**Product**
A six-rotor crop-spraying drone with a 16-litre tank, for small fields, terraces and orchards where a tractor can't drive.

**Who it is for**
- Farm-machinery dealers who sell it, hire it to spraying crews and repair it.
- A crew of one or two works from a pickup, refilling and changing batteries all day.

**Volume**
- 10,000 a year.

**Flying and spraying**
- Carries 16 litres (16 kg) and hovers 10 minutes with that load.
- If one rotor stops with the tank full, enough lift remains to come down rather than fall.
- Sprays at least 3 l/min over a 4 m swath, through standard 110° flat-fan tips.
- Follows the ground under the crop by itself.

**Size and mass**
- At most 28 kg with battery, tank empty.
- Ready to fly: within a 3 m circle over the rotor tips.
- Packed for the pickup: 1.2 × 0.9 × 0.85 m, with nothing taken off and no tools.

**Handling**
- Refilling and battery changes take no tools, and nothing the crew takes off can go back the wrong way round.
- People will lift it by whatever grip they find: the tank's grip must take 260 N upward.
- The full tank stays in place in a bounced landing of 3 g.
- Stands with a full tank on a 15° slope.

**Must fit**
- The dealers' existing battery: 14 cells, 51.8 V, 17.5 Ah, 6.3 kg, 215 × 91 mm in plan, with contacts that mate as it is lowered in.

**Environment**
- Rain, dust, crop chemicals and daily washing down; air up to 40 °C.

**Repair**
- Crews hit wires and trees. A dealer must be able to replace one damaged arm with hand tools.

# The design

**What 44 kg asks of six rotors**

At the limits of the brief the drone takes off at 28 + 16 = 44 kg, or 432 N: 72 N a rotor in hover. Losing a rotor is harder. If the opposite one is throttled back, four must carry 108 N each, so I ask for 132 N at peak. That is also the load for every arm.

The battery holds 51.8 × 17.5 = 907 Wh. Three arms with rotors in coaxial pairs would pack well, but the lower rotors work in the upper ones' wash and cost about a fifth more power. With a budget of 24.8 kg empty I expect 4,600 W in loaded hover for a flat ring; a fifth more drains the pack in 9.9 minutes. So the rotors lie side by side. With 838 mm rotors and motors at (0, ±688) and (±835, ±434), neighbours clear each other by about 30 mm in plan, and the longest diagonal over the tips is 1,882 + 838 = 2,720 mm.

The propeller needs about 2.5 N m at 68 N and 5 N m at 135 N. A direct-drive outrunner of 100 × 15 mm gives 3 N m continuously and 5.8 at peak, so I need no gearbox. At 72 N the torque is about 2.65 N m.

**Folding six arms past each other**

The simplest fold is straight down, and it suits the front and rear arms: 418 mm long on pins 515 mm up, they hang with the motor's axis 97 mm above the ground. The four corner arms are 665 and 678 mm long. Hung from a pin at 540 mm, a motor would end 138 mm below ground. They fold sideways instead, the front pair rearward and the rear pair forward. At one height they would collide, so the front pins sit at 540 mm and the rear ones at 459. With the pins leaning 10 and 11 degrees, the folded axes pass about 150 mm apart in height beside the tank. Spring clips hold these four arms; the rear pair must fold first.

The arm is a 40 × 1 mm tube of 7075. At peak thrust the moment where it leaves the hinge is 132 × 588 = 78 N m, which over 1,165 mm³ is 67 MPa. Stiffness decides the diameter: this tube bends about 5 mm, and a 30 mm one of the same wall would bend 2.4 times as much. The leads run inside.

An over-centre catch would close faster than a thread, but it needs adjusting as it wears. I use a threaded sleeve, M50 × 3, whose cone draws the arm's knuckle onto two wedge teeth on the hinge base. That takes out the play, and further travel takes up wear. On a long arm 132 × 0.678 = 89 N m, taken by two ears 50 mm apart, puts 1.8 kN on the 8 mm pin: 36 MPa in shear. Bending governs, about 210 MPa if the sleeve takes none, so the pin must be cold-worked 304. On the short arms lift presses the knuckle against the base's tongue, so the sleeve has to carry only the arm's own weight, at rest and in a landing.

**A frame round a hole**

The tank's weight changes by 16 kg in flight, so it belongs at the rotor centre. That leaves the frame with a large opening. I bridge it with two 40 × 40 × 2.5 mm rails of 6061 between a front and a rear casting. With the three front rotors at peak, each rail sees about 96 N m at its last front screw; with the holes there that is about 28 MPa. The battery goes behind the tank, electronics and pumps ahead of it.

The castings are A380, with 2 mm walls and 7 mm pads under the hinges. Their outer walls lean 3 degrees, which is the rise of the arms and also ample draft. The front casting is open below, so its belly plate is structural: it ties the foot of the front arm's pad to the other walls. The drone must not fly without it.

**Tank and battery by hand**

A fixed tank filled by hose would need no catches, but the crew would wait at every refill. A spare tank dropped in is quicker. It is blow-moulded HDPE, stands on the rails by its shoulder, and has a key that lands on the battery bay if it is turned round.

Resting is not enough, because someone will lift the drone by the tank's handle. Two sprung steel leaves snap over welded catches at opposite corners. Lifting gives 130 N each; a full tank of 17 kg at 3 g gives 500 N, or 250 N each. The catch bears in the leaf's own plane, so a pull can't open it. A self-closing coupling joins the suction hose.

The battery is centred in its bay before its contacts meet, and a thumb latch hooks over it. The latch's cheeks stop a reversed pack.

**Liquid and wiring**

Each corner arm has its own diaphragm pump and two nozzles. A size 01 tip passes about 0.45 l/min at 4 bar, and a pump gives 0.9 there, so eight tips spray 3.6 l/min. The pumps hang on rubber under the belly plate. Hoses run outside the arms, where a leak shows and can't reach the leads.

At the budgeted mass, loaded hover draws 4,600 / 51.8 = 89 A. The socket bears 200 A, and 300 A for 30 s against a peak of 276. Six fused outlets feed a speed controller under each motor, cooled through the finned motor mount. Each controller has a CAN pair and a throttle wire in reserve. A rotating radar under the landing gear's crossbar watches the ground, about 42 mm clear of it when parked.

**How the pieces are made**

At 10,000 drones a year, and so 60,000 hinges and motor mounts, dies and moulds are justified. Hinges, motor mounts, stator bases and bells are die-cast, then machined where other pieces seat, turn or screw in. Blades, pods, brackets and leg joints are PA6-GF30, with walls kept thin and even. Tubes are sawn and drilled in jigs. The landing gear is riveted tube in moulded tees, so no joint needs welding. Plates are stamped flat.

A blade of about 98 g, with its centre of mass some 185 mm out, pulls with about 2,300 N at 3,400 rpm. Its 6 mm shoulder screw, in double shear, sees 41 MPa. I make the root's eye 40 mm across, as damp nylon is the weak partner; I estimate a peak near 70 MPa there.

**Assembly and repair**

Rails and castings come first, then the power board, landing gear and hinge bases. Each arm arrives complete with motor, controller and leads, and hangs on one pin. Pods, pumps, hoses, bay and canopy follow; propellers go on last. To change an arm the dealer undoes the pin, pulls off a corner arm's hose and unplugs the leads, but the plugs are behind the belly plate, so the pumps must come down too. For the three rear arms the tail plate also comes off, and the leads are drawn through a rail.

**Check against the brief**

- 16 litres: about 16.1 to the filler's lip by calculation, with no air space; to be measured. If short, the mould must grow.
- 28 kg: likely, not shown. The budget is 24.8 kg, but my sum of the pieces is nearer 26.9, only 4% under the limit. A wired drone must be weighed, and mass taken out.
- 10 minutes: to be tested. At 26.9 kg I expect about 4,960 W, which empties the pack in 11 minutes and leaves little reserve: 10 minutes take 91% of a new pack. It needs less mass, or larger rotors on longer arms, for which the 3 m circle has room.
- One rotor lost: lift met, 4 × 132 = 528 N against 432. At 108 N a motor gives about 4 N m, above its continuous 3, and with a left corner rotor out the drone can't hold its heading; so I specify a program for the flight controller that lets it turn, keeps it level and lands it at once. The descent is to be tested before release, first on a tether with the tank full.
- 3 l/min: met on ratings, 3.6. Swath and ground following: to be tested.
- 3 m circle: met, 2.72 m.
- Packed size: met, about 1.07 × 0.79 × 0.74 m against 1.2 × 0.9 × 0.85.
- Tank and battery by hand, one way only: met, by the tank's key and the latch's cheeks.
- 260 N on the grip: latches met in a straight lift, with 12 MPa on each catch's 14 × 0.8 mm where HDPE yields near 25; the handle is to be pull-tested, also gripped at one end.
- 3 g bounce: to be drop-tested. It may mark the plastic catch: 250 N is 22 MPa there, more than warm HDPE bears. The ledge first needs a steel facing, which the model lacks.
- 15° slope: met. With the centre of mass about 500 mm up and skids 257 mm out, it tips sideways near 27°.
- Existing battery: met in plan, 215 × 91 mm in a mouth of 216.4 × 92.4. The bay narrows below its mouth, so the pack's shape lower down is to be checked with the dealers, as are its height, contacts, catch and peak current.
- Rain, dust, washing and 40 °C: to be tested. One regulator under the sealed canopy comes within a few degrees of its limit if the air there reaches 55 °C; it needs a better heat path.
- Crop chemicals: open. The polycarbonate lenses and EPDM seals must be checked against solvent-based products.
- Arm replaced with hand tools: met, with the pumps taken down.

Before release I have damp blades spun at 4,080 rpm, a fifth above their speed at peak thrust, which raises the pull by 44%. The eye's fatigue life is still to be worked out. Hoses and cables still miss what daily work asks: some hoses bend tightly, and some cable runs are long without a tie. I have yet to work out routes and ties for them that suit the arms both out and folded; the model doesn't have these.

design.py (build123d, millimetres) builds the pieces and their assembly, and ends with product, the parts list, where each made piece names the folder of its shop programs. Its other words: bodies: what moves as one, the first standing still; joins: how the copies of a body hold; joints: a tree, each at 0 in the pose drawn; stops: copies that meet at the end of a range; springs: their two ends; order: each copy with the way it comes from, and how far; show: about six seconds of the product at work; bends: pressed aside as the other moves; carries: the load of its use; yearly: how many are made in a year; spec: the ratings, loads, sizes and flows of such a product; drives: what moves each axis; tools: tool points with their payload; balances: it walks, flies, swims or balances; harnesses: wires and cables with their ends, holds and runs, cut to length. Part 1 of 5:

FILE: design.py
"""Six-rotor crop sprayer, 16 litres. +x is its left side, the nose points to -y, the skids stand on z = 0."""

import math
from bisect import bisect
from collections import namedtuple
from functools import cache
from itertools import accumulate

from build123d import *


DRAFT, CAST_DRAFT, LEAST_DRAFT = 1, 1.5, 0.6
GLUE_GAP, STOCK = 0.2, 0.5
SHUT_OFF, GATE_ROOM, ROOT_R = 3, 0.8, 1.2  # lean of an edge on which a mould shuts, room for a gate's vestige, inside corners of mouldings
PITCH = {3: 0.5, 4: 0.7, 5: 0.8, 6: 1}
CLEAR = {3: 3.4, 4: 4.5, 5: 5.5, 6: 6.6}
TAPPING_PILOT, TAPPING_CLEAR = 2.8, 3.8

# Arms: motor's place, heading, pin to motor, roll of the pin about the arm, fold, hub angle, lag of each blade, hand seen from above
Arm = namedtuple("Arm", "name motor heading length roll fold hub lags hand")
CCW, CW = 1, -1
SIDE_X, SIDE_Y, END_Y = 835, 434, 688
HIGH_Z, MID_Z, LOW_Z = 575, 537, 494
FRONT_ARM, REAR_ARM, SHORT_ARM, DIHEDRAL = 678, 665, 418, 3
FRONT_SWEEP, REAR_SWEEP = 23.5, 19
FRONT_LEAN, PIN_LEAN, FRONT_FOLD, REAR_FOLD, SHORT_FOLD = 10, 11, 112, 108, 93
ARMS = [
    Arm("front", (0, -END_Y, MID_Z), -90, SHORT_ARM, -90, SHORT_FOLD, 75, (4, -4), CCW),
    Arm("front left", (SIDE_X, -SIDE_Y, HIGH_Z), -FRONT_SWEEP, FRONT_ARM, FRONT_LEAN, FRONT_FOLD, 122, (-5, 5), CW),
    Arm("rear left", (SIDE_X, SIDE_Y, LOW_Z), REAR_SWEEP, REAR_ARM, 180 + PIN_LEAN, REAR_FOLD, 148, (4, -4), CCW),
    Arm("rear", (0, END_Y, MID_Z), 90, SHORT_ARM, -90, SHORT_FOLD, 96, (1, -1), CW),
    Arm("rear right", (-SIDE_X, SIDE_Y, LOW_Z), 180 - REAR_SWEEP, REAR_ARM, -PIN_LEAN, REAR_FOLD, 197, (41, -41), CW),
    Arm("front right", (-SIDE_X, -SIDE_Y, HIGH_Z), 180 + FRONT_SWEEP, FRONT_ARM, 180 - FRONT_LEAN, FRONT_FOLD, 157, (4, -4), CCW),
]
FRONT, FRONT_LEFT, REAR_LEFT, REAR, REAR_RIGHT, FRONT_RIGHT = ARMS
LONG_ARMS, SHORT_ARMS = [a for a in ARMS if a.length > SHORT_ARM], [FRONT, REAR]
WHIP_ARMS = [FRONT_LEFT, FRONT_RIGHT]
PEAK_THRUST = 132
PLUG_ARMS = [a for a in ARMS if a not in WHIP_ARMS]
HANDED = {hand: [a for a in ARMS if a.hand == hand] for hand in (CCW, CW)}
TUBE_D, TUBE_WALL = 40, 1

# Hinge, from its pin: x along the arm, z along the pin, folding toward +y
FLANGE_X, FLANGE_T, FORK_W, FORK_H = -45, 4.5, 58, 74
FORK_CAST_GAP, FORK_GAP, FORK_NOSE, FORK_MILLED, FORK_MILLED_Y = 56, 59, 22, -14, -20
FORK_BOSS_Z, FORK_FLOOR_Z, FORK_RIB, FORK_CELL_XS = 39.8, 32, 2.4, (-35, -20)
TONGUE_Y, COLLAR_X, COLLAR_END, COLLAR_D, LOCK_CONE = -22.5, 24, 42, 56, 5
TOOTH_Z, TOOTH_ROOT, TOOTH_CREST, TOOTH_H, TOOTH_CLEAR, KNUCKLE_FLAT_Y = 7.5, 10, 5, 6, 0.3, -14.6
FLUTE_Y, FLUTE_W = -23.6, 2
FOLD_STOP, FOLD_STOP_Y, BUFFER_H, BUFFER_WALL = (7, 16, 6), 25, 11.5, 1.6
PIP_D, PIP_H, FLANGE_PIPS = 5, 2.4, [(2.5, z) for z in (-20, 20)]
FLANGE_BOLTS = [(y, z) for y in (-14, 19) for z in (-20, 20)]
LEAD_HOLE, LEAD_BORE, PAD_HOLE = 19, 9.5, 24
EAR_IN, EAR_OUT, EAR_R = 22, 28, 11
SLEEVE_THREAD, SLEEVE_PITCH, SLEEVE_TRAVEL, SLEEVE_MINOR, THREAD_PLAY = 50, 3, 30, 47, 0.15  # M50 x 3, 6H on 6g
THREAD_FROM, THREAD_TO, TAIL_D, KNUCKLE_END = 48, 70, 45, 90
TUBE_START, CROSS_PIN_X, CROSS_PIN_L = 45, 80, 44
SLEEVE_END, SLEEVE_WALL, SLEEVE_RIBS, LOCK_BITE = 90, 3, 12, 0.02
TAKE_UP = 3.5  # the sleeve can go so much further, which closes its cone by 0.6
SLEEVE_START, SLEEVE_STEP = COLLAR_X + TAKE_UP, COLLAR_END + TAKE_UP
PIN_D, PIN_L, PIN_WASHER_T, BUSH_D, BUSH_FLANGE_D, BUSH_FLANGE_T = 8, 80, 1.6, 12, 16, 1.45
BUSH_BORE, BUSH_PRESS = PIN_D + 0.04, 0.06  # the bore closes to 8 as the bush is pressed in

# Clips for the folded long arms
ARM_CLIP_W, ARM_CLIP_T, ARM_CLIP_BACK, ARM_CLIP_BITE = 16, 0.8, 25, 0.3
REST_Y, REST_W, REST_WALL, REST_T, REST_SCREW_ZS = 139, 16, 2.6, 5, (505, 519)

# Motor mount and pod, from where the motor's axis crosses the arm's
DECK_D, DECK_Z, DECK_TOP, DECK_GATE_X = 114, 23.5, 26, 56
SOCKET_D, SOCKET_MOUTH, SOCKET_FACE, SOCKET_FLOOR, SOCKET_BACK = 46, -84, -58, -34.5, -30
CROSS_BOLT_X, CROSS_BOLT_SEAT, CROSS_BOLT_TOP, SOCKET_BORE = -46, -24.5, 27, TUBE_D + 0.1
PINCH_X, PINCH_Z, PINCH_W, PINCH_TOP, SLIT_W, SLIT_FLOOR = -72, 26.5, 14, 31.5, 2, 8
FIN_R, FIN_SIZE, FIN_ANGLES, MOTOR_PILOT_D = 45.5, (19, 2.2, 7), (35, 45, 55, 65, 75, 105, 115, 125, 135), 27.8
MOTOR_CIRCLE, POD_SCREW_Y = 46, 44
DECK_RIB, DECK_RIB_H = [(-46, 22.5), (-30.5, 22.5), (-27, 27), (42, 27), (42, 30), (-28.5, 30), (-34, 26), (-46, 24)], 12
ESC_X, ESC_SIZE, ESC_BACK = 10, (76, 52), 20
ESC_HOLES = [(x, y) for x in (-34, 34) for y in (-22, 22)]
ESC_SUPPLY_X, ESC_PHASE_X, ESC_PHASE_PITCH, HEAT_X, HEAT_SIZE = -11, 41, 10, 18.5, (28, 40)
HEAT_GAP, HEAT_PAD_T, PHASE_SLOT, PHASE_LEAD_D = 1.6, 2, (12, 31), 4.6
ESC_SUPPLY = [(ESC_SUPPLY_X - ESC_X, s * 3.4, 2.6) for s in (1, -1)]
ESC_SIGNALS = [(-34.5, k * 2.4 - 11, 0.8) for k in (-1, 0, 1)]
ESC_PHASES = [(ESC_PHASE_X - ESC_X, k * ESC_PHASE_PITCH, 2.6) for k in (-1, 0, 1)]
POD_D, POD_TOP, POD_BOTTOM, POD_WALL, POD_HOLE_X, POD_HOLE_D = 122, 34, -38, 1.8, 0, 10.2
POD_CHIN, POD_NOSE, LENS_SIZE, PLUG_D = (20, POD_BOTTOM), (54, -7), (22, 38), 31
POD_WELL_D, POD_EAR_D = 19.6, 40
LENS_LAND = (4, 1.4)  # upright, for the gate
POD_DRAIN_X, POD_DRAIN_D, POD_INLET_W, POD_INLETS = -40, 3, 16, (25, 75, 125)
POD_SEAL_D, POD_SEAL_LIP, POD_BAND_T, POD_BAND_L, POD_SLOT_GAP = 118.6, 1.2, 1.6, 6.8, 1.3
HATCH_X, HATCH_D, LEAD_COVER, LEAD_COVER_SCREWS = -158, 16, (80, 32, 42), 26
LEAD_COVER_FOOT = 13
COVER_NUT_D, COVER_NUT_L, COVER_NUT_SUNK = 5, 11, 0.2

# Motor
SHAFT_D, BEARING_D, BEARING_W, BEARING_ZS = 12, 28, 8, (34, 48)
STATOR_D, STATOR_BORE, STATOR_Z, STATOR_H, SLOTS, MAGNETS = 100, 60, 38, 15, 36, 42
BASE_D, BASE_TOP, BASE_LAND_D = 64, 56, 23
CAN_D, CAN_BORE, CAN_Z, CAN_TOP = 110, 106, 35, 58
BELL_Z, BELL_UNDER, BELL_TOP, HUB_Z, VANES = 56, 63, 65, 76, 8
SHAFT_SEAT_D, SHAFT_PRESS, SHAFT_HEAD_D, SHAFT_HEAD_T, RETAINER_T = 13, 0.04, 16, 2.5, 3
JOURNAL_D, WAVE_GAP = SHAFT_D + 0.005, 1.5  # k5 for 6001 C3 bearings
STATOR_KEY_W, BELL_WINDOW_W, BELL_WINDOW_R, BELL_WINDOW_Z = 4, 12, 46, 60

# Propeller: 68 N at 2400 rpm and 2.5 N m in loaded hover, 135 N at 3400 rpm and 5 N m
ROTOR_D, ROTOR_PITCH, PIVOT_R, HUB_CIRCLE = 838, 229, 35, 24
PLATE_T, PLATE_W, ROOT_T, ROOT_D, SHIM_T, BLADE_BUSH_D, PIVOT_HOLE = 3, 34, 5.6, 40, 0.8, 12, 6
BLADE_PIN, BLADE_COLLAR_T = (6, 16), 3  # the shoulder passes both plates, and the nut clamps them on the bush
BLADE_EYE_D, ROOT_BITE = BLADE_BUSH_D + 0.2, 0.04  # the root squeezes each washer
BLADE_Z = HUB_Z + PLATE_T + SHIM_T + ROOT_T / 2
TOP_PLATE_Z = BLADE_Z + ROOT_T / 2 + SHIM_T
# From the pivot: station, leading edge, trailing edge, thickness, share of the full pitch angle
BLADE_ROWS = [(6, 17, -17, 5.4, 0), (20, 13.5, -13.5, 5.4, 0), (48, 19, -32, 5.7, 0.6), (76, 25, -48, 5.4, 0.95), (100, 26, -49, 5.1, 1),
              (150, 24, -45, 4.7, 1), (220, 21, -37, 4, 1), (300, 17, -27, 3.2, 1), (360, 14, -19, 2.7, 1), (ROTOR_D / 2 - PIVOT_R, 10, -15, 2.3, 1)]
BLADE_EDGE, BLADE_CAMBER, BLADE_SWING = 1, 0.055, 120
NECK_EDGE = 4  # the trailing edge thickens toward the neck, which carries the blade's pull

# Nozzle bracket, from the arm's axis
STALK_X, STALK_W, YOKE_T, STALK_TOP, STALK_BOLT_Z = -100, 22, 16, -24, -37
YOKE_FORK_Z, NOZZLE_X, NOZZLE_EYE_Z, YOKE_H, YOKE_RIB, YOKE_EDGE_R = -158, 90, -190, 20, 2.2, 0.8
SADDLE_L, SADDLE_W, SADDLE_WALL, SADDLE_FOOT, SADDLE_GAP, SADDLE_EAR = 30, 70, 3, -48, 0.15, 4  # the screws close the gap, so that the ears meet with the arm squeezed
SADDLE_SCREWS = [(x, y) for x in (-9, 9) for y in (-29, 29)]
NOZZLE_BODY_Z, HOSE_Y, HOSE_TEE_Z, HOSE_TEE_SCREW_Z, NOZZLE_PORT_Z = -222, 19, -146, -159, -192
HOSE_D, BRANCH_D, PUSH_IN, HOSE_TIE_X, HOSE_TIE_PITCH, GUIDE_H = 8, 6, 12, -215, 100, 12

# Frame
RAIL_X, RAIL_Z, RAIL, RAIL_WALL, RAIL_END = 140, 517, 40, 2.5, 214
RAIL_BOTTOM, RAIL_TOP = RAIL_Z - RAIL / 2, RAIL_Z + RAIL / 2
FRAME_WALL, PAD_WALL, LUG_W, LUG_WALL, RAIL_HOLE_DEPTH = 2, 7, 22, 3.5, 15
TANK_GUIDE_X, TANK_GUIDE_Y, TANK_GUIDE_TOP = 10, -100, 570
NOSE_Z, NOSE_TOP, NOSE_BACK = 474, 577, -112
TAIL_Z, TAIL_FRONT, TAIL_HORN, TOWER_W, TOWER_TOP = 424, 181, (116, 134), 108, 552
NOSE_RAIL_SCREWS, TAIL_RAIL_SCREWS = [(129, -101), (129, -54), (129, -36)], [(129, 150), (150, 150), (146, 201)]
NOSE_PIP, TAIL_PIP, LUG_RIB, LUG_FLARE, LUG_FLARE_Y = (129, -78), (151, 166), 4, 26, -92
TAIL_RIB_X, TAIL_RIB_TOP = 30, 482
RAIL_PORT, RAIL_PORT_D, BUSHING_BORE, DRAIN_D = (137, 182), 25, 22, 4
BELLY_FRONT_Y, PAD_SCREW_X = -223.5, 24  # the belly plate ties the foot of the front arm's pad to the other walls
BELLY_SCREWS, TAIL_PLATE_SCREWS = [(110, -116), (158, -116), (104, BELLY_FRONT_Y), (PAD_SCREW_X, BELLY_FRONT_Y)], [(75, 185), (140, 138), (110, 226.5)]
BELLY_T, TAIL_PLATE_T = 1.5, 1
PLATE_EDGE_BREAK = 0.2
BAY_W, BAY_D, BAY_Y, BAY_Z, BAY_WALL, BAY_LIP = 224, 96, 132, 354, 1.8, 2.5
BAY_SCREWS = [(x, y) for x in (-125, 125) for y in (106, 166)]
BAY_DRAINS = [(x, 92) for x in (-90, 90)]  # at the floor's front edge, its lowest in flight, open under the pack's chamfer
BATTERY, BATTERY_TOP = (211.5, 87.5), 574
BATTERY_SHOULDER, SHOULDER_DEPTH = 1.8, 22  # it centres the pack within 0.6 in the bay's mouth before the contacts meet
LATCH_X, LATCH_Z, LATCH_W, LATCH_T, LATCH_SWING, LATCH_PIN_L = 114, 552, 20, 4, 25, 28
CATCH_Z, CATCH_L, CATCH_GAP, CHEEK_T, CHEEK_TOP = 572, 5, 0.9, 3.4, 580
LATCH_SPRING_X, LATCH_SPRING_D, LATCH_SPRING_WIRE = 11, 8, 0.7
DOCK, DOCK_WINDOW, DOCK_SCREWS, DOCK_TOP, DOCK_LEAD_Z = (-146, 153), (19, 34), 24, 552, 517
DOCK_CORNER, DOCK_GAP, DOCK_PIN_Y, DOCK_PIN_D, DOCK_PIN_L, DOCK_BLADE = 4, 1, 9, 7, 13, (10, 2)
LEVEL_SCREW, LEVEL_FACE, LEVEL_SIZE, LEVEL_LEAN = (0, 108, BAY_Z - 10), 80.6, (20, 12, 48), 0.6
LEAF_W, LEAF_T, LEAF_R, LEAF_Y, LEAF_FOOT, LEAF_DROP = 14, 0.4, 3, -13, 6, 34

# Boards and avionics
BOARD_T, POWER_T, POST_H = 1.6, 2, 7
POWER_AT, POWER_SIZE, POWER_HOLES = (0, -172), (196, 76), [(x, y) for x in (-93, 22, 93) for y in (-33, 33)]
POWER_STUDS, POWER_OUTLETS = [(-66, -12), (-66, -28)], [(0, 6), (72, 16), (72, -18), (38, -12), (-40, -18), (-68, 16)]
STUD_ROWS, STUD_PITCH, STUD_HOLE = 4, 2.54, 1.475  # M5 press-fit studs for 160 A
STUD_PINS = [tuple(STUD_PITCH * (k - (STUD_ROWS - 1) / 2) for k in (i, j)) for i in range(STUD_ROWS) for j in range(STUD_ROWS)]
SPRAY_PLUGS, SPRAY_LEADS, GLAND_Z = {"J2": 17, "J3": -1, "J4": -12, "J5": -23}, {"J2": 5.5, "J3": 3.6, "J4": 3.2, "J5": 4}, NOSE_TOP + 11
PACK_VOLTS, HOVER_AMPS, PEAK_AMPS = 51.8, 15, 46
FLIGHT_AT, FLIGHT_SIZE, FLIGHT_HOLES = (46, -160), (84, 58), [(x, y) for x in (-37, 37) for y in (-24, 24)]
SPRAY_AT, SPRAY_SIZE, SPRAY_HOLES = (-52, -164), (92, 58), [(x, y) for x in (-41, 41) for y in (-24, 24)]
POWER_BACK, DECK_BOARD_Z = NOSE_TOP - FRAME_WALL - POST_H, NOSE_TOP + POST_H
BOARD_DAMPER_H = 8
DECK_PORTS = [(112, -168), (-112, -168)]
DECK_VENT, DECK_VENT_D = (0, -162), 20
CANOPY_PLAN, CANOPY_H, CANOPY_WALL, CANOPY_EAR_T = [(131, -120), (131, -194), (102, -219)], 52, 1.8, 2
CANOPY_SCREWS, CANOPY_NOTCH = [(x, y) for x in (-136, 136) for y in (-125, -184)], (-52, 64, 22)
CANOPY_SLOT, CANOPY_TAB = (4.6, 3.6), (20, 20, 2.6)  # the slots take up the scatter of the shrinkage; the tab carries the gate out past the seal
SEAL_T, SEAL_GAP, SEAL_OUT, SEAL_W = 2, 1.5, 1.2, 5
CANOPY_Z = NOSE_TOP + SEAL_GAP
CAMERA_Y, CAMERA, CAMERA_SCREW_X = -210, (76, 22, 26), 44
RTK_AT, RTK_D, RTK_H = (149, -146), 30, 84
RADIO, RADIO_Z, RADIO_SCREW_X, WALL_TAPE_Z = (64, 40, 12), 505, 22, 535

# Pumps
PUMP_XS, PUMP_Y, PUMP_SIZE, PUMP_PORT_Y, PUMP_SCREW_X, PUMP_TAIL = (-75, -25, 25, 75), -188, 42, 13, 13, 74
DAMPERS, DAMPER_H = [(x, y) for x in (-100, 100) for y in (-132, -158)], 12
TRAY_T, TRAY_SIZE, TRAY_Y, METER_EAR_X = 2, (224, 92), -168, 104
TRAY_Z = NOSE_Z - BELLY_T - DAMPER_H - TRAY_T
PORT_Z = TRAY_Z - PUMP_SIZE

# Tank, 16 litres up to the filler's lip. Rows: height, half width, front, back
TANK_PART_Y, TANK_WALL, TANK_BLEND, TANK_TOP = -20, 2, 2, 694
TANK_LOWER = [(244, 108, -60, 78), (300, 111, -88, 80), (420, 115, -94, 81), (490, 115, -95, 81), (RAIL_TOP, 116, -89, 72), (575, 116, -89, 72)]
TANK_UPPER = [(RAIL_TOP, 164, -100, 82), (575, 166, -100, 82), (625, 164, -94, 81), (660, 148, -72, 64), (TANK_TOP, 134, -52, 42)]
NECK_AT, NECK_LEAN, NECK_D, NECK_L = (141, TANK_PART_Y, 605), 40, 56, 68
CAP_PITCH, RIDGE_H, CAP_PLAY, CAP_WALL, GASKET_T, GASKET_SEAT = 4, 1.2, 0.2, 2.2, 1.5, 1.25
CAP_TURNS, CAP_RIDGE_H, CAP_SKIRT = 2, 0.85, 14.5
OUTLET_Y, SUMP_Z, OUTLET_D, OUTLET_L, OUTLET_SPIGOT = 32, 238, 44, 31.5, (-50, -9)
SUCTION_D, COUPLING_GRIP, COUPLING_L, COUPLING_NOSE, STRAINER_TAB = 12, 16, 44, 16, 11
TANK_KEY, TANK_LAND = (55, 500, 26, 44, -110), 28
TANK_FEET, TANK_FOOT_D, TANK_FOOT_H = [(x, y) for x in (-83, 83) for y in (-36, 52)], 30, 12
STRAINER_SEAT_D, VENT_TOP, VENT_STEM, VENT_CIRCLE = 24, 7, 3, 8.5
SUMP, SUMP_Y, TANK_PANEL = (68, 106), 11, (150, 140, 76, 395)
HANDLE_L, HANDLE_H, HANDLE_T, HANDLE_Y = 236, 38, 32, 10

# Tank latches, at flats on the front left and rear right corners of the shoulder. From the flat's foot on the rail: x inboard, y away from the tank
TANK_LATCH_X, FLAT_YS, FLAT_INBOARD, FLAT_FLANK, FLAT_R = 145, (-83, 65), 20, 30, 5
TANK_LATCH_W, TANK_LATCH_T, TANK_LATCH_R, TANK_LATCH_FOOT, TANK_LATCH_KNEE = 30, 0.8, 3.2, 22, 80
TANK_LATCH_SCREWS, TANK_LATCH_CORNER, TAB_L, TAB_LEAN = [(x, 14) for x in (-6, 6)], 4, 20, 30
LEDGE_Z, LEDGE_GAP, LATCH_WINDOW, LATCH_WINDOW_R = 70, 0.8, (20, 15), 1.2
CATCH_PAD, CATCH_PAD_T, BARB_SIZE, BARB_OUT, BARB_WALL, BARB_NOSE = (22, 28), 3, (14, 12), 6, 3, 1.5

# Landing gear
SKID_X, SKID_Z, SKID_D, SKID_L, GEAR_Y, LEG_SPAN, SPLAY = 257, 18, 22, 593, 18, 176, 12
LEG_D, BRACE_D, GEAR_WALL, TEE_WALL, TEE_DEPTH = 24, 20, 1, 2.5, 26
SKID_WALL, BAR_RIVETS = 1.5, (-18, 0, 18)
BRACE_UP, LEG_TOP, LEG_SOCKET_DEPTH = 156, 482, 40
SKID_RIVET, LEG_BOLT_Y, LEG_BOLT_Z, LEG_FLANGE_T, RIVET_HOLE = 23, 14, 528, 5, 4.1
LEG_RIB_Y, LEG_RIB, LEG_WASHER_T, RIVET_NUT_D, RIVET_NUT_L = 4.3, (3.4, 12), 1.2, 7, 10.5
CLIP_UP, CLIP_REACH = 402, 18
CAP_D, CAP_L, CAP_END = 2 * SKID_Z, 52, 6
RADAR_X, RADAR_D, RADAR_L, RADAR_DROP, RADAR_WALL, RADAR_BASE_T, RADAR_LUG_L = -90, 112, 145, 71, 2, 8, 22
SCAN_SCREWS, SCAN_TOP = [(11, 11), (11, -11), (-11, 11), (-11, -11)], 30

X, Y, Z = Vector(1, 0, 0), Vector(0, 1, 0), Vector(0, 0, 1)
CUT, KEEP = Mode.SUBTRACT, Mode.INTERSECT
FLIP = Rot(180, 0, 0)
SIDES = (1, -1)


def tan(degrees):
    return math.tan(math.radians(degrees))


def spot(place, x=0, y=0, z=0):
    return (place * Pos(x, y, z)).position


def way(place, x=0, y=0, z=0):
    return (spot(place, x, y, z) - place.position).normalized()


def facing(at, along):
    return Plane(origin=at, z_dir=along).location


def circle_of(d, count=4, start=45):
    return [(d / 2 * math.cos(a), d / 2 * math.sin(a)) for a in (math.radians(start + k * 360 / count) for k in range(count))]


def both_sides(points):
    return [*points, *((-x, y) for x, y in reversed(points))]


def motor_place(arm):
    return Pos(*arm.motor) * Rot(0, 0, arm.heading) * Rot(0, -DIHEDRAL, 0)


def root_place(arm):
    return motor_place(arm) * Pos(-arm.length, 0, 0)


def hinge_place(arm):
    return root_place(arm) * Rot(arm.roll, 0, 0)


def rotor_place(arm):
    return motor_place(arm) * Rot(0, 0, arm.hub)


def pivot_places(arm):
    return [rotor_place(arm) * Rot(0, 0, turn) * Pos(PIVOT_R, 0, 0) for turn in (0, 180)]


def blade_places(arm):
    return [p * Pos(0, 0, BLADE_Z) * Rot(0, 0, lag) for p, lag in zip(pivot_places(arm), arm.lags)]


def hose_side(arm):
    """Hoses lie ahead of the front arms and behind the rear ones."""
    return 1 if arm.motor[0] * arm.motor[1] > 0 else -1


def stalk_place(arm):
    return motor_place(arm) * Pos(STALK_X, 0, 0) * Rot(0, 0, 90 - 90 * hose_side(arm))


def guide_place(arm):
    """Under the hinge, pointing half way through the fold."""
    side = math.copysign(1, arm.motor[0])
    return root_place(arm) * Rot(side * FRONT_LEAN, 0, 0) * Pos(FORK_CELL_XS[1], 0, -FORK_FLOOR_Z - GUIDE_H) * Rot(0, 0, side * arm.fold / 2)


def folded_crossing(arm, frame):
    """Where the folded arm's axis crosses the frame's XZ plane, and its heading seen along x."""
    folded_arm = frame.inverse() * hinge_place(arm) * Rot(0, 0, arm.fold)
    start, along = folded_arm.position, way(folded_arm, 1)
    return start - along * (start.Y / along.Y), Vector(0, along.Y, along.Z)


def arm_clip_place(arm, frame, x):
    centre, along = folded_crossing(arm, frame)
    return frame * Plane(origin=(x, 0, round(centre.Z, 1)), x_dir=X, z_dir=along).location


def gear_place(side):
    """On the skid's axis: y along the skid, z up the legs, x outward."""
    return Pos(side * SKID_X, GEAR_Y, SKID_Z) * Rot(0, 0, 90 - 90 * side) * Rot(0, -SPLAY, 0)


MOTORS, HINGES, ROTORS = ([place(a) for a in ARMS] for place in (motor_place, hinge_place, rotor_place))
PIVOTS = [p for a in ARMS for p in pivot_places(a)]
STALKS = [stalk_place(a) for a in LONG_ARMS]
NOZZLES = [motor_place(a) * Pos(STALK_X + s * hose_side(a) * NOZZLE_X, 0, NOZZLE_BODY_Z) for a in LONG_ARMS for s in SIDES]
GEARS = [gear_place(s) for s in SIDES]
LEGS = [g * Pos(0, s * LEG_SPAN / 2, 0) for g in GEARS for s in SIDES]
BAR_END = spot(GEARS[0], z=BRACE_UP)
FRONT_LEGS, REAR_LEGS, RESTS = LEGS[1:3], LEGS[::3], [Pos(0, REST_Y, 0) * Rot(0, 0, 90 - 90 * s) for s in SIDES]
REST_X, _, REST_Z = (round(v, 1) for v in folded_crossing(FRONT_LEFT, RESTS[0])[0])
ARM_CLIP_UP = round(folded_crossing(REAR_LEFT, FRONT_LEGS[0])[0].Z, 1)
REST_CLIPS = [arm_clip_place(a, rest, REST_X) for a, rest in zip(WHIP_ARMS, RESTS)]
LEG_CLIPS = [arm_clip_place(a, leg, LEG_D / 2 + ARM_CLIP_BACK) for a, leg in zip((REAR_LEFT, REAR_RIGHT), FRONT_LEGS)]
LATCH = Pos(LATCH_X, BAY_Y, LATCH_Z)
TANK_LATCHES = [Pos(s * TANK_LATCH_X, y, RAIL_TOP) * Rot(0, 0, 90 + 90 * s) for s, y in zip(SIDES, FLAT_YS)]
RADAR = Plane(origin=(RADAR_X, GEAR_Y, BAR_END.Z - RADAR_DROP), x_dir=Y, z_dir=X).location
NECK = Pos(*NECK_AT) * Rot(0, NECK_LEAN, 0)
OUTLET = Pos(0, OUTLET_Y, SUMP_Z)
ESC = Pos(ESC_X, 0, ESC_BACK) * FLIP
POWER = Pos(*POWER_AT, POWER_BACK) * FLIP
FLIGHT, SPRAY = Pos(*FLIGHT_AT, NOSE_TOP + BOARD_DAMPER_H), Pos(*SPRAY_AT, DECK_BOARD_Z)
BACK_WALL = Pos(0, NOSE_BACK - (RADIO_Z - NOSE_Z) * tan(DIHEDRAL), RADIO_Z) * Rot(DIHEDRAL - 90, 0, 0)
LENS = Plane(origin=((POD_CHIN[0] + POD_NOSE[0]) / 2, 0, (POD_CHIN[1] + POD_NOSE[1]) / 2), x_dir=Y,
             z_dir=(POD_NOSE[1] - POD_CHIN[1], 0, POD_CHIN[0] - POD_NOSE[0])).location


# ---------------------------------------------------------------- sketches and features

Bore = namedtuple("Bore", "at along d depth tap tap_depth ream sink", defaults=(0, 0, 0, 0))


def tapped(at, along, size, length, depth=None):
    return Bore(at, along, size - PITCH[size], depth or length + 3 * PITCH[size] + 0.3 * size, size, length)


def level(z, x=0, y=0, down=False):
    return Plane(origin=(x, y, z), x_dir=X, z_dir=-Z if down else Z)


def outline(points, plane=Plane.XY, radius=0):
    with BuildSketch(plane) as sketch:
        Polygon(*points, align=None)
        if radius:
            fillet(sketch.vertices(), radius)
    return sketch.sketch


def oblong(width, depth, radius, plane=Plane.XY):
    with BuildSketch(plane) as sketch:
        RectangleRounded(width, depth, radius) if radius else Rectangle(width, depth)
    return sketch.sketch


def inset(points, by):
    """The polygon with each side moved inward; by is one size, or one for each side."""
    by = by if isinstance(by, list) else [by] * len(points)
    corners = [Vector(*p) for p in points]
    sides = list(zip(corners, corners[1:] + corners[:1]))
    hand = math.copysign(1, sum(a.cross(b).Z for a, b in sides))
    lines = [(n := Z.cross(b - a).normalized() * hand, n.dot(a) + d) for (a, b), d in zip(sides, by)]
    return [((c * n.Y - d * m.Y) / m.cross(n).Z, (d * m.X - c * n.X) / m.cross(n).Z) for (m, c), (n, d) in zip(lines[-1:] + lines, lines)]


def rods(starts, along, d, length, draft=0, mode=Mode.ADD):
    """Round bosses or holes from each start; a positive draft narrows them."""
    foot = (Align.CENTER, Align.CENTER, Align.MIN)
    with Locations(*[facing(at, along) for at in starts]):
        if draft:
            Cone(d / 2, d / 2 - length * tan(draft), length, align=foot, mode=mode)
        else:
            Cylinder(d / 2, length, align=foot, mode=mode)


def rod(start, along, d, length, draft=0, mode=Mode.ADD):
    rods([start], along, d, length, draft, mode)


def posts(points, z0, z1, d, draft=0, mode=Mode.ADD):
    rods([(x, y, z0) for x, y in points], Z if z1 > z0 else -Z, d, abs(z1 - z0), draft, mode)


def post(z0, z1, d, draft=0, mode=Mode.ADD):
    posts([(0, 0)], z0, z1, d, draft, mode)


def block(xs, ys, zs, mode=Mode.ADD):
    with Locations((sum(xs) / 2, sum(ys) / 2, sum(zs) / 2)):
        Box(*(abs(b - a) for a, b in (xs, ys, zs)), mode=mode)


def turned(profile, mode=Mode.ADD):
    """Revolves (radius, z) about Z."""
    revolve(outline(profile, Plane.XZ), Axis.Z, mode=mode)


def turned_x(profile, mode=Mode.ADD):
    """Revolves (x, radius) about X."""
    revolve(outline(profile), Axis.X, mode=mode)


def creases(part, inward=True, over=30):
    """The edges at which faces meet at more than so many degrees: in an inside corner, or in an outside one."""
    sides = {}
    for face in part.faces():
        for edge in face.edges():
            sides.setdefault(edge, []).append(face)

    def bend(edge, a, b):
        point = edge @ 0.5
        m, n = a.normal_at(point), b.normal_at(point)
        return math.copysign(m.get_angle(n), n.cross(m).dot(edge % 0.5))

    return ShapeList(edge for edge, faces in sides.items() if len(faces) == 2 and bend(edge, *faces) * (1 if inward else -1) > over)


def pocket(plan, floor, depth):
    """The drafted room between ribs, rounded at its floor and in its corners."""
    with BuildPart() as room:
        extrude(outline(plan, floor, ROOT_R + 0.4), depth, taper=-DRAFT)
        fillet(room.faces().sort_by(Axis(floor.origin, floor.z_dir))[0].edges(), ROOT_R)
    return room.part


def drilled(bores):
    """Jig-drilled holes with the drill's point; threads are plain at the major diameter."""
    for kind in dict.fromkeys(b[2:] for b in bores):
        d, depth, tap, tap_depth, ream, sink = kind
        r = (ream or d) / 2
        mouth = [(tap / 2, 0), (tap / 2, tap_depth), (r, tap_depth)] if tap else [(sink / 2, 0), (r, sink / 2 - r)] if sink else [(r, 0)]
        with BuildPart(mode=Mode.PRIVATE) as drill:
            turned([(0, 0), *mouth, (r, depth - 0.3 * d), (0, depth)])
        with Locations(*[facing(b.at, b.along) for b in bores if b[2:] == kind]):
            add(drill.part, mode=CUT)


def eased(rows, count):
    """Rows at even steps on curves that pass through the given rows and never overshoot them."""
    steps = [math.hypot(b[0] - a[0], max(abs(v - u) for u, v in zip(a[1:], b[1:]))) for a, b in zip(rows, rows[1:])]
    rates = [[(v - u) / h for u, v in zip(a, b)] for a, b, h in zip(rows, rows[1:], steps)]
    slopes = [rates[0], *([2 * p * q / (p + q) if p * q > 0 else 0 for p, q in zip(a, b)] for a, b in zip(rates, rates[1:])), rates[-1]]
    run, out = [0, *accumulate(steps)], []
    for i in range(count):
        s = i * run[-1] / (count - 1)
        k = min(bisect(run, s), len(steps)) - 1
        t, h = (s - run[k]) / steps[k], steps[k]
        out.append([(1 + 2 * t) * (1 - t) ** 2 * a + t * (1 - t) ** 2 * h * p + t * t * (3 - 2 * t) * b + t * t * (t - 1) * h * q
                    for a, b, p, q in zip(rows[k], rows[k + 1], slopes[k], slopes[k + 1])])
    return out


# ---------------------------------------------------------------- folding joint and arm

def cone_r(x):
    """Radius of the cone by which the sleeve wedges the tongue against the knuckle."""
    return COLLAR_D / 2 - (x - COLLAR_X) * tan(LOCK_CONE)


def collar_r(x):
    return cone_r(x) - 0.15


def tongue_y(x):
    return TONGUE_Y - (x - COLLAR_X) * tan(DRAFT)


def teeth(start, end, more=0):
    """Two wedges along the tongue: they stiffen it, and the sleeve draws the knuckle's grooves onto their flanks, which leaves no play along the pin."""
    def section(x, z):
        flank, grow = (TOOTH_ROOT - TOOTH_CREST) / 2 / TOOTH_H, (COLLAR_X - x) * tan(LEAST_DRAFT)
        rows = [(tongue_y(x) + h, TOOTH_ROOT / 2 - h * flank + grow) for h in (-1, TOOTH_H + more)]
        return outline([*((y, z + w) for y, w in rows), *((y, z - w) for y, w in rows[::-1])], Plane.YZ.offset(x))

    with BuildPart() as pair:
        for side in SIDES:
            loft([section(x, side * TOOTH_Z) for x in (start, end)], ruled=True)
    return pair.part


def flute_section(x, z):
    """Cores a tooth out from behind."""
    grow = (x - FLANGE_X) * tan(LEAST_DRAFT)
    rows = [(FLUTE_Y + grow, FLUTE_W / 2 + grow), (FLUTE_Y + grow - 8, FLUTE_W / 2 + grow + 2)]
    return outline([*((y, z + w) for y, w in rows), *((y, z - w) for y, w in rows[::-1])], Plane.YZ.offset(x))


HINGE_BASE_BORES = [Bore((0, 0, FORK_BOSS_Z + 1), -Z, BUSH_D - 0.2, 2 * FORK_BOSS_Z + 8, ream=BUSH_D)]


@cache
def hinge_base_casting():
    inner, mouth, tip = FLANGE_X + FLANGE_T, FORK_H / 2 + 0.8, COLLAR_END - 1
    with BuildPart() as collar:
        turned_x([(COLLAR_X, 0), (COLLAR_X, collar_r(COLLAR_X)), (COLLAR_END, collar_r(COLLAR_END)), (COLLAR_END, 0)])
    with BuildPart() as stop:  # the collar of a folded front long arm lies on it
        extrude(oblong(*FOLD_STOP[:2], 1.5, Plane(origin=(inner, FOLD_STOP_Y, 0), x_dir=Y, z_dir=X)), FOLD_STOP[2], taper=3)
        add(collar.part, rotation=(0, 0, FRONT_FOLD), mode=CUT)
    with BuildPart() as base:
        extrude(oblong(FORK_W, FORK_H, 3, Plane.YZ.offset(FLANGE_X)), tip - FLANGE_X, taper=0.7)
        extrude(outline([(2, 30), (FORK_NOSE + 1, 8), (tip, 8), (tip, 30)]), FORK_H, both=True, mode=CUT)
        turned_x([(FORK_NOSE, FORK_H), (FORK_NOSE, cone_r(FORK_NOSE) + 1.5), (FORK_NOSE + 1.5, cone_r(FORK_NOSE + 1.5)), (tip - 1, cone_r(tip - 1)), (tip, cone_r(COLLAR_END) - 1), (tip, FORK_H)], CUT)
        extrude(oblong(80, FORK_CAST_GAP, 2, Plane(origin=(inner, tongue_y(inner) + 40, 0), x_dir=Y, z_dir=X)), 90, taper=-DRAFT, mode=CUT)
        add(stop.part)
        add(teeth(inner, tip))
        for side in SIDES:
            loft([flute_section(x, side * TOOTH_Z) for x in (inner, tip)], ruled=True, mode=CUT)
            wing = [(FORK_NOSE + 1.5, 15), (tip, 11), (tip, 20), (FORK_NOSE + 1.5, 20)]
            extrude(outline([(x, side * z) for x, z in wing], Plane.XZ), FORK_W, both=True, mode=CUT)
        rods([(FLANGE_X, y, z) for y, z in FLANGE_PIPS], -X, PIP_D - 0.05, PIP_H, 3)
        cells = [(x, y) for x in FORK_CELL_XS for y in (-17, 0, 17)] + [(-5, 18.5), (-5, -18.5), (11, -18.5)]
        for side in SIDES:
            for x, y in cells:
                extrude(oblong(15 - FORK_RIB, (17 if x < -10 else 14) - FORK_RIB, 2, level(side * mouth, x, y, down=side > 0)), mouth - FORK_FLOOR_Z, taper=4, mode=CUT)
            post(side * (FORK_FLOOR_Z + 3), side * FORK_BOSS_Z, 19.5, 4)
            post(side * FORK_BOSS_Z, side * FORK_FLOOR_Z, BUSH_D - 1.5, 3, CUT)
        rod((FLANGE_X, 0, 0), X, LEAD_HOLE, FLANGE_T, -2, CUT)
        rods([(FLANGE_X, y, z) for y, z in FLANGE_BOLTS], X, CLEAR[5], FLANGE_T, -2, CUT)
    return base.part


def make_hinge_base():
    with BuildPart() as base:
        add(hinge_base_casting())
        for side in SIDES:
            extrude(oblong(70, 13, 6, Plane(origin=(FORK_MILLED, FORK_MILLED_Y + 35, side * (FORK_GAP - 13) / 2), x_dir=Y, z_dir=X)), 60, mode=CUT)
        drilled(HINGE_BASE_BORES)
    return base.part


KNUCKLE_BORES = [Bore((0, 0, -EAR_OUT), Z, PIN_D - 0.2, 4, sink=PIN_D + 1), Bore((0, 0, EAR_OUT), -Z, PIN_D - 0.2, 2 * EAR_OUT + 6, ream=PIN_D, sink=PIN_D + 1),
                 Bore((CROSS_PIN_X, 0, TAIL_D / 2 + 0.5), -Z, 3.8, TAIL_D + 4, ream=4)]


@cache
def knuckle_casting():
    back, neck = COLLAR_X - 0.5, SLEEVE_THREAD / 2 + STOCK
    flat = lambda x: tongue_y(x) + TOOTH_CLEAR
    with BuildPart() as backing:  # the wall behind the grooves
        rod((back, 0, 0), X, TUBE_D, TUBE_START + STOCK - back)
        split(bisect_by=Plane(origin=(back, KNUCKLE_FLAT_Y, 0), z_dir=(tan(DRAFT), -1, 0)))
    with BuildPart() as knuckle:
        turned_x([(back, 19), (back, collar_r(back)), (COLLAR_END, collar_r(COLLAR_END)), (COLLAR_END, neck + 0.5), (THREAD_TO + 1, neck), (THREAD_TO + 2, TAIL_D / 2 + 0.9),
                  (KNUCKLE_END + STOCK, TAIL_D / 2 + STOCK), (KNUCKLE_END + STOCK, 19.7), (TUBE_START + STOCK, 18.6), (TUBE_START + STOCK, 18)])
        add(backing.part)
        extrude(outline([(back - 1, flat(back - 1)), (COLLAR_END, flat(COLLAR_END)), (COLLAR_END, -30), (back - 1, -30)]), 30, both=True, mode=CUT)
        add(teeth(back - 1, COLLAR_END, TOOTH_CLEAR), mode=CUT)
        for side in SIDES:
            mid, t = side * (EAR_IN + EAR_OUT) / 2, EAR_OUT - EAR_IN
            loft([oblong(w, t + more, 1.5, Plane(origin=(x, 0, mid), x_dir=Y, z_dir=X)) for x, w, more in ((back, 30, 2), (-5, 2 * EAR_R, 0.9), (-EAR_R, 11, 0.6))], ruled=True)
    return knuckle.part


def make_knuckle():
    root, crest, bore = TAIL_D / 2, SLEEVE_THREAD / 2, (TUBE_D + GLUE_GAP) / 2
    with BuildPart() as knuckle:
        add(knuckle_casting())
        turned_x([(COLLAR_END, 30), (COLLAR_END, root), (THREAD_FROM, root), (THREAD_FROM, crest), (THREAD_TO - 2.5, crest), (THREAD_TO, root), (KNUCKLE_END - 0.5, root), (KNUCKLE_END, root - 0.5),
                  (KNUCKLE_END, bore + 0.5), (KNUCKLE_END - 0.5, bore), (TUBE_START, bore), (TUBE_START, 0), (KNUCKLE_END + 2, 0), (KNUCKLE_END + 2, 30)], CUT)
        for side in SIDES:
            block((-20, COLLAR_X), (-20, 20), (side * EAR_OUT, side * 35), CUT)
        drilled(KNUCKLE_BORES)
    return knuckle.part


def pressed_end(bore_r, r, z, inward):
    """The end of a sintered bush, from its bore outward: two chamfers, each with the flat that the punch needs."""
    foot = z + 0.3 * inward
    return [(bore_r, foot), (bore_r + 0.15, foot), (bore_r + 0.5, z), (r - 0.5, z), (r - 0.15, foot), (r, foot)]

def make_hinge_bush():
    r, seat, rim, back = BUSH_BORE / 2, (BUSH_D + BUSH_PRESS) / 2, BUSH_FLANGE_D / 2, FORK_GAP / 2
    with BuildPart() as bush:
        turned([*pressed_end(r, rim, back - BUSH_FLANGE_T, 1), (rim, back), (seat, back), *pressed_end(r, seat, FORK_BOSS_Z - 2, -1)[::-1]])
    return bush.part


def make_fold_buffer():
    """On the fork's stop: a short arm lies on it when it hangs plumb."""
    width, length, height = FOLD_STOP
    with BuildPart() as buffer:
        extrude(oblong(width + 2 * BUFFER_WALL, length + 2 * BUFFER_WALL, 3), BUFFER_H, taper=3)
        extrude(oblong(width, length, 1.5), height, taper=3, mode=CUT)
    return buffer.part


def make_arm_clip():
    """Its mouth opens toward +x; the arm lies along z."""
    with BuildPart() as clip:
        for by, mode in ((ARM_CLIP_T, Mode.ADD), (0, CUT)):
            r, back = TUBE_D / 2 - ARM_CLIP_BITE + by, ARM_CLIP_T - ARM_CLIP_BACK - by
            heel, waist, throat = ((r * math.cos(a), r * math.sin(a)) for a in map(math.radians, (155 - 1.5 * by, 100, 55 + 2 * by)))
            lip = (throat[0] + 8, throat[1] + 6)
            with BuildSketch() as half:
                with BuildLine():
                    Polyline(throat, lip, (TUBE_D, 0), (back, 0), (back, heel[1]), heel)
                    ThreePointArc(heel, waist, throat)
                make_face()
            extrude(half.sketch, ARM_CLIP_W / 2, both=True, mode=mode)
        mirror(about=Plane.XZ)
        split(bisect_by=Plane(origin=(lip[0] - 1, 0, 0), z_dir=-X))
        rod((0, 0, 0), -X, RIVET_HOLE, ARM_CLIP_BACK + 1, mode=CUT)
    return clip.part


REST_FOOT, REST_FACE = RAIL_X + RAIL / 2, REST_X - ARM_CLIP_BACK
REST_BORES = [*(Bore((REST_FOOT + REST_T, 0, z), -X, CLEAR[4], REST_T + 3) for z in REST_SCREW_ZS), Bore((REST_FACE, 0, REST_Z), -X, RIVET_HOLE, REST_T + 3)]


def arm_rest_moulding():
    low, high, knee = RAIL_BOTTOM + 2, REST_Z + 9, REST_Z - 12
    plan = [(REST_FOOT, low), (REST_FOOT + REST_T, low), (REST_FOOT + REST_T, REST_SCREW_ZS[-1] + 6), (REST_FACE, knee - 6), (REST_FACE, high), (REST_FACE - REST_T, high),
            (REST_FACE - REST_T, knee + 6), (REST_FOOT, RAIL_TOP + 8)]
    bay = inset([(REST_FOOT, REST_SCREW_ZS[-1] - 1), plan[3], (REST_FACE, REST_Z), plan[-1]], REST_WALL)
    with BuildPart() as rest:
        extrude(outline(plan, Plane.XZ), REST_W / 2, taper=LEAST_DRAFT)
        fillet(creases(rest.part), REST_T / 2)
        add(pocket(bay, Plane.XZ.offset(REST_WALL / 2), REST_W / 2), mode=CUT)
        mirror(about=Plane.XZ)
    return rest.part


def make_arm_rest():
    with BuildPart() as rest:
        add(arm_rest_moulding())
        drilled(REST_BORES)
    return rest.part


@cache
def sleeve_moulding():
    core, tail, skirt = (SLEEVE_THREAD - SLEEVE_PITCH) / 2, TAIL_D / 2 + 0.3, cone_r(COLLAR_X) + SLEEVE_WALL
    with BuildPart() as sleeve:
        turned_x([(SLEEVE_START, cone_r(SLEEVE_START) + 0.6), (SLEEVE_START, skirt), (COLLAR_END + 1, skirt - 1), (COLLAR_END + 8, 28.2), (SLEEVE_END - 1.5, 26.8), (SLEEVE_END, 25.6),
                  (SLEEVE_END, tail), (SLEEVE_STEP, core - 0.2), (SLEEVE_STEP, cone_r(SLEEVE_STEP) - LOCK_BITE), (SLEEVE_START + 1, cone_r(SLEEVE_START + 1) - LOCK_BITE)])
        for k in range(SLEEVE_RIBS):
            loft([oblong(w, 5, 0.8, Plane(Rot((k + 0.5) * 360 / SLEEVE_RIBS, 0, 0) * Plane(origin=(x, 0, r - 2.5), x_dir=Y, z_dir=X).location))
                  for x, w, r in ((COLLAR_END + 0.5, 3.4, skirt - 1.2), (SLEEVE_END - 14, 2.4, 29))])
    return sleeve.part


def make_lock_sleeve():
    with BuildPart() as sleeve:
        add(sleeve_moulding())
        rod((COLLAR_END, 0, 0), X, SLEEVE_THREAD, THREAD_TO + 2 - COLLAR_END, mode=CUT)
        rod((COLLAR_END, 0, 0), X, SLEEVE_MINOR, THREAD_TO + 2 * SLEEVE_PITCH - COLLAR_END, mode=CUT)
    return sleeve.part


def make_grommet():
    """It is stretched over the plugs, which pass its hole, and then pushed home."""
    with BuildPart() as grommet:
        r, neck = LEAD_BORE / 2, LEAD_HOLE / 2
        turned([(r, -2), (neck, -2), (neck + 1.2, 0), (neck, 0), (neck, FLANGE_T), (neck + 2.5, FLANGE_T), (neck + 2, FLANGE_T + 1.5), (r, FLANGE_T + 1.5)])
    return grommet.part


def tube(d, wall, start, end, bores):
    with BuildPart() as length:
        rod((start, 0, 0), X, d, end - start)
        rod((start, 0, 0), X, d - 2 * wall, end - start, mode=CUT)
        drilled(bores)
    return length.part


def across(x, d, along=-Z, hole=RIVET_HOLE):
    """A hole through both walls of a tube that lies along X."""
    return Bore(X * x - along * (d / 2 + 0.5), along, hole, d + 4)


def arm_tube(arm):
    """Diameter, wall, ends and holes; the cross pin's hole clocks the hinge against the motor."""
    top = TUBE_D / 2 + 0.5
    pin = across(CROSS_PIN_X - arm.length, TUBE_D, way(Rot(arm.roll, 0, 0), z=-1), 3.8)._replace(ream=4)
    return (TUBE_D, TUBE_WALL, TUBE_START - arm.length, SOCKET_FLOOR,
            [pin, across(CROSS_BOLT_X, TUBE_D, hole=4.2), Bore((HATCH_X, 0, top), -Z, HATCH_D, 10), *(Bore((HATCH_X + s * LEAD_COVER_SCREWS, 0, top), -Z, COVER_NUT_D, 5) for s in SIDES)])


def make_front_left_tube():
    return tube(*arm_tube(FRONT_LEFT))


def make_front_right_tube():
    return tube(*arm_tube(FRONT_RIGHT))


def make_rear_left_tube():
    return tube(*arm_tube(REAR_LEFT))


def make_rear_right_tube():
    return tube(*arm_tube(REAR_RIGHT))


def make_short_tube():
    return tube(*arm_tube(FRONT))


def lead_cover_body(wall):
    length, width, top = LEAD_COVER
    with BuildPart() as body:
        extrude(oblong(length - 2 * wall, width - 2 * wall, 7 - wall, level(11)), top - wall - 11, taper=7)
        fillet(body.edges().group_by(Axis.Z)[-1], 3 - wall)
    return body.part


def make_lead_cover():
    screws, top = [(s * LEAD_COVER_SCREWS, 0) for s in SIDES], LEAD_COVER[2]
    with BuildPart() as cover:
        add(lead_cover_body(0))
        add(lead_cover_body(POD_WALL), mode=CUT)
        posts(screws, top - 1, 18, 12, DRAFT)
        posts(screws, top, TUBE_D / 2 + 2, 8.4, DRAFT, CUT)
        posts(screws, top, 15, TAPPING_CLEAR, mode=CUT)
        rod((-50, 0, 0), X, TUBE_D, 100, mode=CUT)
        block((-50, 50), (-20, 20), (0, LEAD_COVER_FOOT), CUT)
    return cover.part


# ---------------------------------------------------------------- motor mount and pod

POD_SCREWS = [(0, s * POD_SCREW_Y) for s in SIDES]
ESC_POSTS = [(ESC_X + x, y) for x, y in ESC_HOLES]
LEAD_Y, LEAD_Z = 7.5, -3  # the leads enter the pod beside the cross bolt
MOUNT_BORES = [Bore((CROSS_BOLT_X, 0, CROSS_BOLT_SEAT), Z, 4.2, 10), tapped((CROSS_BOLT_X, 0, CROSS_BOLT_TOP), -Z, 4, 9),
               *(tapped((x, y, DECK_Z), Z, 4, 8) for x, y in POD_SCREWS), *(tapped((x, y, ESC_BACK), Z, 3, 7, 9) for x, y in ESC_POSTS),
               Bore((PINCH_X, PINCH_W / 2, PINCH_Z), -Y, CLEAR[4], PINCH_W / 2 + 1), tapped((PINCH_X, -PINCH_W / 2, PINCH_Z), Y, 4, PINCH_W / 2 + 0.5)]


def socket_section(r, x, top):
    """A U across the arm: round below the axis, drafted flanks above."""
    (y, z), = circle_of(2 * r, 1, -SHUT_OFF)
    mouth = y + (top - z) * tan(SHUT_OFF)
    with BuildSketch(Plane.YZ.offset(x)) as sketch:
        with BuildLine():
            ThreePointArc((-y, z), (0, -r), (y, z))
            Polyline((y, z), (mouth, top), (-mouth, top), (-y, z))
        make_face()
    return sketch.sketch


@cache
def mount_casting():
    with BuildPart() as ribs:
        extrude(outline(DECK_RIB, level(DECK_Z, down=True)), DECK_RIB_H, taper=CAST_DRAFT)
        split(bisect_by=Plane(origin=(-MOTOR_CIRCLE / 4, 0, DECK_Z - DECK_RIB_H), z_dir=(-tan(11), 0, 1)))
        mirror(about=Plane.XZ)
    with BuildPart() as pedestal:  # takes the heat of the power switches
        extrude(oblong(HEAT_SIZE[0] + 1, HEAT_SIZE[1] + 1, 3, level(DECK_Z, HEAT_X, down=True)), DECK_Z - ESC_BACK - HEAT_GAP, taper=4)
        posts(circle_of(MOTOR_CIRCLE), DECK_Z, ESC_BACK, 9, -5, CUT)
    with BuildPart() as lugs:
        extrude(oblong(PINCH_W, 14, 2, Plane(origin=(SOCKET_FACE, 0, PINCH_TOP - 7), x_dir=Y, z_dir=-X)), SOCKET_FACE - SOCKET_MOUTH, taper=DRAFT)
        split(bisect_by=Plane(origin=(SOCKET_FACE, 0, DECK_TOP), z_dir=(-1, 0, -tan(5))))
    with BuildPart() as fins:  # the motor draws its air over them
        for angle in FIN_ANGLES:
            extrude(oblong(*FIN_SIZE[:2], 0, Plane(Rot(0, 0, angle) * Pos(FIN_R, 0, DECK_TOP))), FIN_SIZE[2], taper=3)
        mirror(about=Plane.XZ)
    with BuildPart() as mount:
        extrude(socket_section(SOCKET_D / 2 + 1, SOCKET_FACE, DECK_TOP), SOCKET_BACK - SOCKET_FACE + 1)
        split(bisect_by=Plane(origin=(SOCKET_BACK, 0, LEAD_Z), z_dir=(-1, 0, tan(DRAFT))))
        post(DECK_TOP, DECK_Z, DECK_D, 3)
        split(bisect_by=Plane(origin=(DECK_GATE_X, 0, 0), z_dir=-X))
        add(ribs.part)
        extrude(oblong(18.5, 44, 2, level(DECK_TOP, (SOCKET_FACE + SOCKET_FLOOR) / 2, down=True)), 12, taper=3, mode=CUT)
        rod((SOCKET_FACE, 0, 0), X, SOCKET_D - 1, SOCKET_FLOOR - SOCKET_FACE)
        rod((SOCKET_FACE, 0, 0), -X, SOCKET_D + 1, SOCKET_FACE - SOCKET_MOUTH, DRAFT)
        add(lugs.part)
        extrude(oblong(SLIT_W, 20, 0, Plane(origin=(SOCKET_FACE - SLIT_W, 0, PINCH_Z), x_dir=Y, z_dir=-X)), 30, taper=-CAST_DRAFT, mode=CUT)
        posts([(CROSS_BOLT_X, 0)], 18, CROSS_BOLT_TOP, 10, 3)
        posts([(CROSS_BOLT_X, 0)], -18, CROSS_BOLT_SEAT, 10, 3)
        rod((SOCKET_MOUTH, 0, 0), X, TUBE_D - STOCK, SOCKET_FLOOR - SOCKET_MOUTH - STOCK, 1.3, CUT)
        posts(POD_SCREWS, DECK_TOP, DECK_TOP + 4, 9, 3)
        posts(ESC_POSTS, DECK_Z, ESC_BACK, 6.6, 2)
        add([pedestal.part, fins.part])
        post(DECK_TOP, DECK_TOP + 2.5, MOTOR_PILOT_D, 3)
        post(DECK_TOP, DECK_TOP + 2.5, MOTOR_PILOT_D - 5, -6, CUT)
        extrude(oblong(*PHASE_SLOT, 4, level(DECK_TOP, ESC_PHASE_X, down=True)), 3, taper=4, mode=CUT)
        posts(circle_of(MOTOR_CIRCLE), DECK_TOP, DECK_Z, CLEAR[4] + 0.3, 3, CUT)
    return mount.part


def make_motor_mount():
    bore = SOCKET_BORE / 2
    with BuildPart() as mount:
        add(mount_casting())
        turned_x([(SOCKET_MOUTH, 0), (SOCKET_MOUTH, bore + 0.5), (SOCKET_MOUTH + 0.5, bore), (SOCKET_FLOOR, bore), (SOCKET_FLOOR, 0)], CUT)
        rod((SOCKET_FLOOR, LEAD_Y, LEAD_Z), X, LEAD_HOLE, FLANGE_T + 1, mode=CUT)
        block((SOCKET_FACE - SLIT_W, SOCKET_FACE), (-SOCKET_D, SOCKET_D), (SLIT_FLOOR, PINCH_TOP + 1), CUT)  # frees the jaws of the clamp
        drilled(MOUNT_BORES)
    return mount.part


def make_phase_grommet():
    (width, length), deck = PHASE_SLOT, DECK_TOP - DECK_Z
    with BuildPart() as grommet:
        extrude(oblong(width + 3, length + 3, 5), 1.2, taper=15)
        extrude(oblong(width, length, 4, level(0, down=True)), deck, taper=4)
        extrude(oblong(width + 0.6, length + 2, 4.5, level(-deck, down=True)), 1.2, taper=20)
        posts([(0, y) for _, y, _ in ESC_PHASES], -2 * deck, deck, PHASE_LEAD_D - 0.1, mode=CUT)
    return grommet.part


def make_pod_seal():
    """A ring round the deck and a band round the socket; the pod squeezes both."""
    foot, r = DECK_Z - POD_SEAL_LIP, POD_SEAL_D / 2
    with BuildPart() as deck:
        post(DECK_TOP, DECK_Z, DECK_D, 3)
        split(bisect_by=Plane(origin=(DECK_GATE_X, 0, 0), z_dir=-X))
    with BuildPart() as seal:
        turned([(DECK_D / 2 - 2, foot), (r - 0.8, foot), (r, DECK_Z), (r, DECK_TOP), (DECK_D / 2 - 2, DECK_TOP)])
        extrude(socket_section(SOCKET_D / 2 + 1 + POD_BAND_T, SOCKET_FACE, DECK_TOP), POD_BAND_L)
        add(deck.part, mode=CUT)
        extrude(socket_section(SOCKET_D / 2 + 1, -70, DECK_TOP), 30, mode=CUT)
    return seal.part


@cache
def pod_body(wall):
    """A dish under the motor, a faceted keel round the speed controller, and an ear round each screw."""
    top, r = POD_TOP + bool(wall), POD_D / 2
    side = inset([(-57.5, top), (-56, -27), (-45, POD_BOTTOM), POD_CHIN, POD_NOSE, (58, top)], [wall] * 5 + [0])
    front = inset([(-34, top), (-30, -20), (-19, POD_BOTTOM - 1), (19, POD_BOTTOM - 1), (30, -20), (34, top)], [wall] * 5 + [0])
    with BuildPart() as ears:
        posts([(0, s * (POD_SCREW_Y - 4.5)) for s in SIDES], 14, -19, POD_EAR_D - 2 * wall, 5)
        extrude(outline(inset(both_sides([(62, 20), (62, -3), (24, -20)]), wall), Plane.YZ), 30, both=True, mode=KEEP)
    with BuildPart() as body:
        extrude(outline(side, Plane.XZ, 5 - wall), 40, both=True)
        extrude(outline(front, Plane.YZ), 70, both=True, mode=KEEP)
        turned([(0, top), (r - 1 - wall, top), (r - 4 - wall, POD_BOTTOM - 1), (0, POD_BOTTOM - 1)], KEEP)
        turned(inset([(0, top), (r, top), (r - 0.5, 15), (r - 4, 8), (28, -10), (0, -10)], [0, wall, wall, wall, wall, 0]))
        add(ears.part)
    return body.part


def pod_openings():
    """The slot for the mount's socket, and the inlets by which air comes in and water runs off the deck."""
    with BuildPart() as openings:
        extrude(socket_section(SOCKET_D / 2 + 1 + POD_SLOT_GAP, -70, POD_TOP + 1), 22)
        for angle in (s * a for a in POD_INLETS for s in SIDES):
            extrude(oblong(8, POD_INLET_W, 0, Plane(Rot(0, 0, angle) * Pos(POD_D / 2 - 1, 0, DECK_TOP + 0.5))), POD_TOP - DECK_TOP, taper=-5)
    return openings.part


def make_pod():
    with BuildPart() as room:
        add(pod_body(POD_WALL))
        fillet(creases(room.part, inward=False, over=35).filter_by_position(Axis.Z, POD_BOTTOM, DECK_Z), ROOT_R)
        posts(POD_SCREWS, -20, DECK_Z, POD_WELL_D, 2, CUT)
        fillet(room.edges(Select.NEW), ROOT_R)
    with BuildPart() as pod:
        add(pod_body(0))
        fillet(creases(pod.part).filter_by(lambda edge: abs(edge.center().Y) > SOCKET_D / 2), ROOT_R)
        add(room.part, mode=CUT)
        posts(POD_SCREWS, -20, DECK_Z - 2, POD_WELL_D - 2 * POD_WALL, 2, CUT)
        fillet(pod.edges(Select.LAST).group_by(Axis.Z)[-1], POD_WALL / 2)
        posts(POD_SCREWS, 0, DECK_Z, CLEAR[4], mode=CUT)
        add(pod_openings(), mode=CUT)
        posts([(POD_HOLE_X, 0)], POD_BOTTOM, POD_BOTTOM + 3, POD_HOLE_D, mode=CUT)
        posts([(POD_DRAIN_X, 0)], POD_BOTTOM, POD_BOTTOM + 3, POD_DRAIN_D, mode=CUT)
        extrude(oblong(20, 14, 2, level(POD_BOTTOM, LENS.position.X)), 30, mode=CUT)
    return pod.part


def make_lens():
    with BuildPart() as lens:
        extrude(oblong(*LENS_SIZE, 4), 2, taper=15)
        extrude(oblong(LENS_LAND[0], 2, 0, level(0, 0, LENS_SIZE[1] / 2 - 1)), LENS_LAND[1], taper=DRAFT)
    return lens.part
